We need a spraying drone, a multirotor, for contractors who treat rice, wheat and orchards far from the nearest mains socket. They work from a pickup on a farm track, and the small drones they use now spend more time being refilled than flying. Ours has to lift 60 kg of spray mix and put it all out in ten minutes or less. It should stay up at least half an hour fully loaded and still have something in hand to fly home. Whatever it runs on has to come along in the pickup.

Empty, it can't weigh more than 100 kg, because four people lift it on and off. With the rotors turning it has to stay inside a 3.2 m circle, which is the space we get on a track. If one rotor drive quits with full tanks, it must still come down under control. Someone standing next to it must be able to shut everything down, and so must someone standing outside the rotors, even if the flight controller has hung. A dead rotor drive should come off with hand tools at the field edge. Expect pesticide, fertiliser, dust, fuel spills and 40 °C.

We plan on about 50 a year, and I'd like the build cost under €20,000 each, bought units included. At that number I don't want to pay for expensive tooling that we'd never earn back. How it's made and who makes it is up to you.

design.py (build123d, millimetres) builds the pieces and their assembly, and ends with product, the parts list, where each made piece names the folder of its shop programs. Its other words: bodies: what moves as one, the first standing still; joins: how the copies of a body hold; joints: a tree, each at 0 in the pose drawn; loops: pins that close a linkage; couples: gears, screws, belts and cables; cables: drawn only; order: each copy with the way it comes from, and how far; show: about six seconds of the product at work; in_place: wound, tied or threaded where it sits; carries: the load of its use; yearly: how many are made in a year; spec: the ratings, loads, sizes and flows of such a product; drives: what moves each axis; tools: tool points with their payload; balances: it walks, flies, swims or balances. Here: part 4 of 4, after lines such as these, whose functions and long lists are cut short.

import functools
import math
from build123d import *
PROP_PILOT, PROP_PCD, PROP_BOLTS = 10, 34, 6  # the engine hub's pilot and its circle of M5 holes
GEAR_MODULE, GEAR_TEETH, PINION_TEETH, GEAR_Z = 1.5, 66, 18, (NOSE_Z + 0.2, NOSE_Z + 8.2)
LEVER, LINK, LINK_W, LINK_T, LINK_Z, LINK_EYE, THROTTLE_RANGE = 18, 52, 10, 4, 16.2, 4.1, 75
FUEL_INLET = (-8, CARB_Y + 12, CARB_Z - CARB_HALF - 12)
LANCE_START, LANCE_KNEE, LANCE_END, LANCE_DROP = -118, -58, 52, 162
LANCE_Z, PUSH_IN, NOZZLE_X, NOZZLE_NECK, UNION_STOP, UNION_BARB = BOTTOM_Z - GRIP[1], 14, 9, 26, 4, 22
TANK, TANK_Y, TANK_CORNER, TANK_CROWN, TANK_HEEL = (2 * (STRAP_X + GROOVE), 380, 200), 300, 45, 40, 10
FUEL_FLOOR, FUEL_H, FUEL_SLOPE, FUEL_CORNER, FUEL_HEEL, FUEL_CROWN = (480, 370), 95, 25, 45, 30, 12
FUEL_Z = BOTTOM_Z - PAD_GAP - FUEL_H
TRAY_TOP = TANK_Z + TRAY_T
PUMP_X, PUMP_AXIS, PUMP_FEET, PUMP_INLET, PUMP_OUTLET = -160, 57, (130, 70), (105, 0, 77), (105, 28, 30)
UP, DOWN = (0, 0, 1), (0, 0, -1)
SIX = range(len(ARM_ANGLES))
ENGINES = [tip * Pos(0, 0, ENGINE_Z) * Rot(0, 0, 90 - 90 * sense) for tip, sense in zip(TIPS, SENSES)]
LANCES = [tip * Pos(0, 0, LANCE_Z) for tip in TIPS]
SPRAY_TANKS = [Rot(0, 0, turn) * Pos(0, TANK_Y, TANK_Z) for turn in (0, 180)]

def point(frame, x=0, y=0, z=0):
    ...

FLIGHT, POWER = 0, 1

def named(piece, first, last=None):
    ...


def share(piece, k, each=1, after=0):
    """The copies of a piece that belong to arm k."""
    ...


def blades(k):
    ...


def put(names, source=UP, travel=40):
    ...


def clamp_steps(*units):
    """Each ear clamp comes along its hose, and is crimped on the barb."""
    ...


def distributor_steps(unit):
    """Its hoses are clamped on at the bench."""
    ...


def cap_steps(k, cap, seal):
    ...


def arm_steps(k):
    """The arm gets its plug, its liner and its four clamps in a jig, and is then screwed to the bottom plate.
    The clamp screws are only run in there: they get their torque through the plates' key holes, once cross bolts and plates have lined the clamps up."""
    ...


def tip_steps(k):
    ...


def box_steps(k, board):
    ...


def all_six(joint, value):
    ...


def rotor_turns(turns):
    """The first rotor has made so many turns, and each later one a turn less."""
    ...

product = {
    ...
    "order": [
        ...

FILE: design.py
        {"group": "pump tray", "steps": [
            {"put": ["Pump tray-1"]}, put(["Pump-1", "Pump rotor-1"]), put("Flow meter-1"), put(named("Tray screw", 1, 6), DOWN),
            put(["Strainer-1", "Strainer bowl-1"], DOWN), put("Radar-1", DOWN), put(named("Tray screw", 7, 10))]},
        put("@pump tray", UP, 500), put(named("Tray bolt", 1, 4)), put(named("Tray nut", 1, 4), DOWN, 20),
        *clamp_steps(*named("Tank tap", 1, 2), "Strainer-1", "Pump-1", "Flow meter-1"),
        {"group": "centre", "steps": [
            {"put": ["Bottom plate-1"]}, put(named("Root nut", 1, 6), DOWN), *[step for k in SIX for step in arm_steps(k)], put(named("Root bolt", 1, 6), UP, 110),
            put(named("Corner post", 1, 6)), put(named("Post screw", 1, 6), DOWN), put(named("Plate grommet", 1, 2)),
            *distributor_steps("Fuel distributor-1"), *distributor_steps("Spray distributor-1"),
            put(named("Distributor bolt", 1, 2), DOWN, 70), put(named("Distributor nut", 1, 2)),
            put(named("Tank pad", 1, 4), DOWN),
            {"group": "fuel tank", "steps": [{"put": ["Fuel tank-1"]}, put("Fuel neck-1"), put("Fuel probe-1", UP, 130), put(["Fuel tap-1", "Fuel tap plug-1"], DOWN), *clamp_steps("Fuel tap-1")]},
            put("@fuel tank", DOWN, 160), put(named("Fuel hanger", 1, 2), DOWN, 120), put(named("Hanger bolt", 1, 4)), put(named("Hanger nut", 1, 4), DOWN, 20)]},
        put(named("Rail saddle", 1, 4)), put("@centre", UP, 240), put(named("Rail cap", 1, 4), DOWN, 20), put(named("Frame washer", 1, 8)), put(named("Frame screw", 1, 8), UP, 50),
        {"group": "top plate", "steps": [
            {"put": ["Top plate-1"]}, put(named("Plate grommet", 3, 7)), put(["Relay box-1", "Isolator key-1"]), put(["Radio-1", "Kill receiver-1"]),
            put(named("Unit screw", 1, 8), DOWN), put("Stop button-1", UP, 50), put("Stop button nut-1", DOWN, 50),
            put(named("Damper", 1, 8)), put(named("Damper nut", 1, 8), DOWN),
            put(named("Battery tray", 1, 2)), put(named("Battery tray bolt", 1, 8)), put(named("Battery tray nut", 1, 8), DOWN)]},
        put("@top plate", UP, 80), put(named("Deck screw", 1, 24)), put(named("Post screw", 7, 11)), put("Satellite receiver-1"),
        *box_steps(FLIGHT, "Flight board-1"), *box_steps(POWER, "Power board-1"),
        put(named("Battery mat", 1, 2) + named("Battery pad", 1, 12)),
        put(["Main battery-1", "Small battery-1"]), put("Small battery-2"), {"put": named("Battery strap", 1, 2), "in_place": "threaded"},
        put("Spill cup-1", UP, 60), *cap_steps(2, "Fuel cap-1", "Fuel cap seal-1"), {"put": ["Drain clip-1"], "in_place": "tied"},
        *[step for k in SIX for step in tip_steps(k)],
        *[{"group": f"propeller {k + 1}", "steps": [{"put": [blades(k)]}, put(share("Propeller sleeve", k, PROP_BOLTS))]} for k in SIX],
        *[put(f"@propeller {k + 1}") for k in SIX], put(named("Propeller washer", 1, 6)), put(named("Propeller screw", 1, 6 * PROP_BOLTS), UP, 50),
    ],
    "show": [
        *[{"move": {f"starter {k + 1}": 360 * GEAR_TEETH / PINION_TEETH, **rotor_turns(k + 1)}, "seconds": 0.4, "steady": True} for k in SIX],
        {"move": {**all_six("throttle", THROTTLE_RANGE), **rotor_turns(9)}, "seconds": 1, "steady": True},
        {"move": {**all_six("throttle", 50), **rotor_turns(14), "pump": 1440}, "seconds": 1.6, "steady": True},
        {"move": {**all_six("throttle", 0), **rotor_turns(16)}, "seconds": 1},
    ],
    "carries": [{"on": [tank], "newtons": 300} for tank in named("Spray tank", 1, 2)],
    "spec": {
        "grams": 85000, "size": [None, None, 900], "volts": 22.2,
        # The tanks breathe through the valves in their caps, and bear only the head of their liquid; the pump's bypass regulator holds the nozzles at 3 bar
        "loads": [{"in": tank, "bar": 0.05} for tank in [*named("Spray tank", 1, 2), "Fuel tank-1"]],
        "flows": [
            {"of": "water", "bar": 0.05, "in": point(SPRAY_TANKS[0], z=TANK[2] / 2), "out": (PUMP_X + PUMP_INLET[0] - 2, 0, TRAY_TOP + PUMP_INLET[2]), "bore": 8,
             "open": {"tank tap 1": 0}, "shut": {"tank tap 1": 90}},
            {"of": "water", "bar": 3, "in": (PUMP_X + PUMP_OUTLET[0] - 2, PUMP_OUTLET[1], TRAY_TOP + PUMP_OUTLET[2]), "out": point(LANCES[0], LANCE_END + NOZZLE_X, 0, -LANCE_DROP - NOZZLE_NECK - 14), "bore": 4},
            {"of": "petrol", "bar": 0.05, "in": (0, 0, FUEL_Z + FUEL_H / 2), "out": point(ENGINES[0], *FUEL_INLET[:2], FUEL_INLET[2] + 2), "bore": 2,
             "open": {"fuel tap": 0}, "shut": {"fuel tap": 90}},
        ],
    },
}
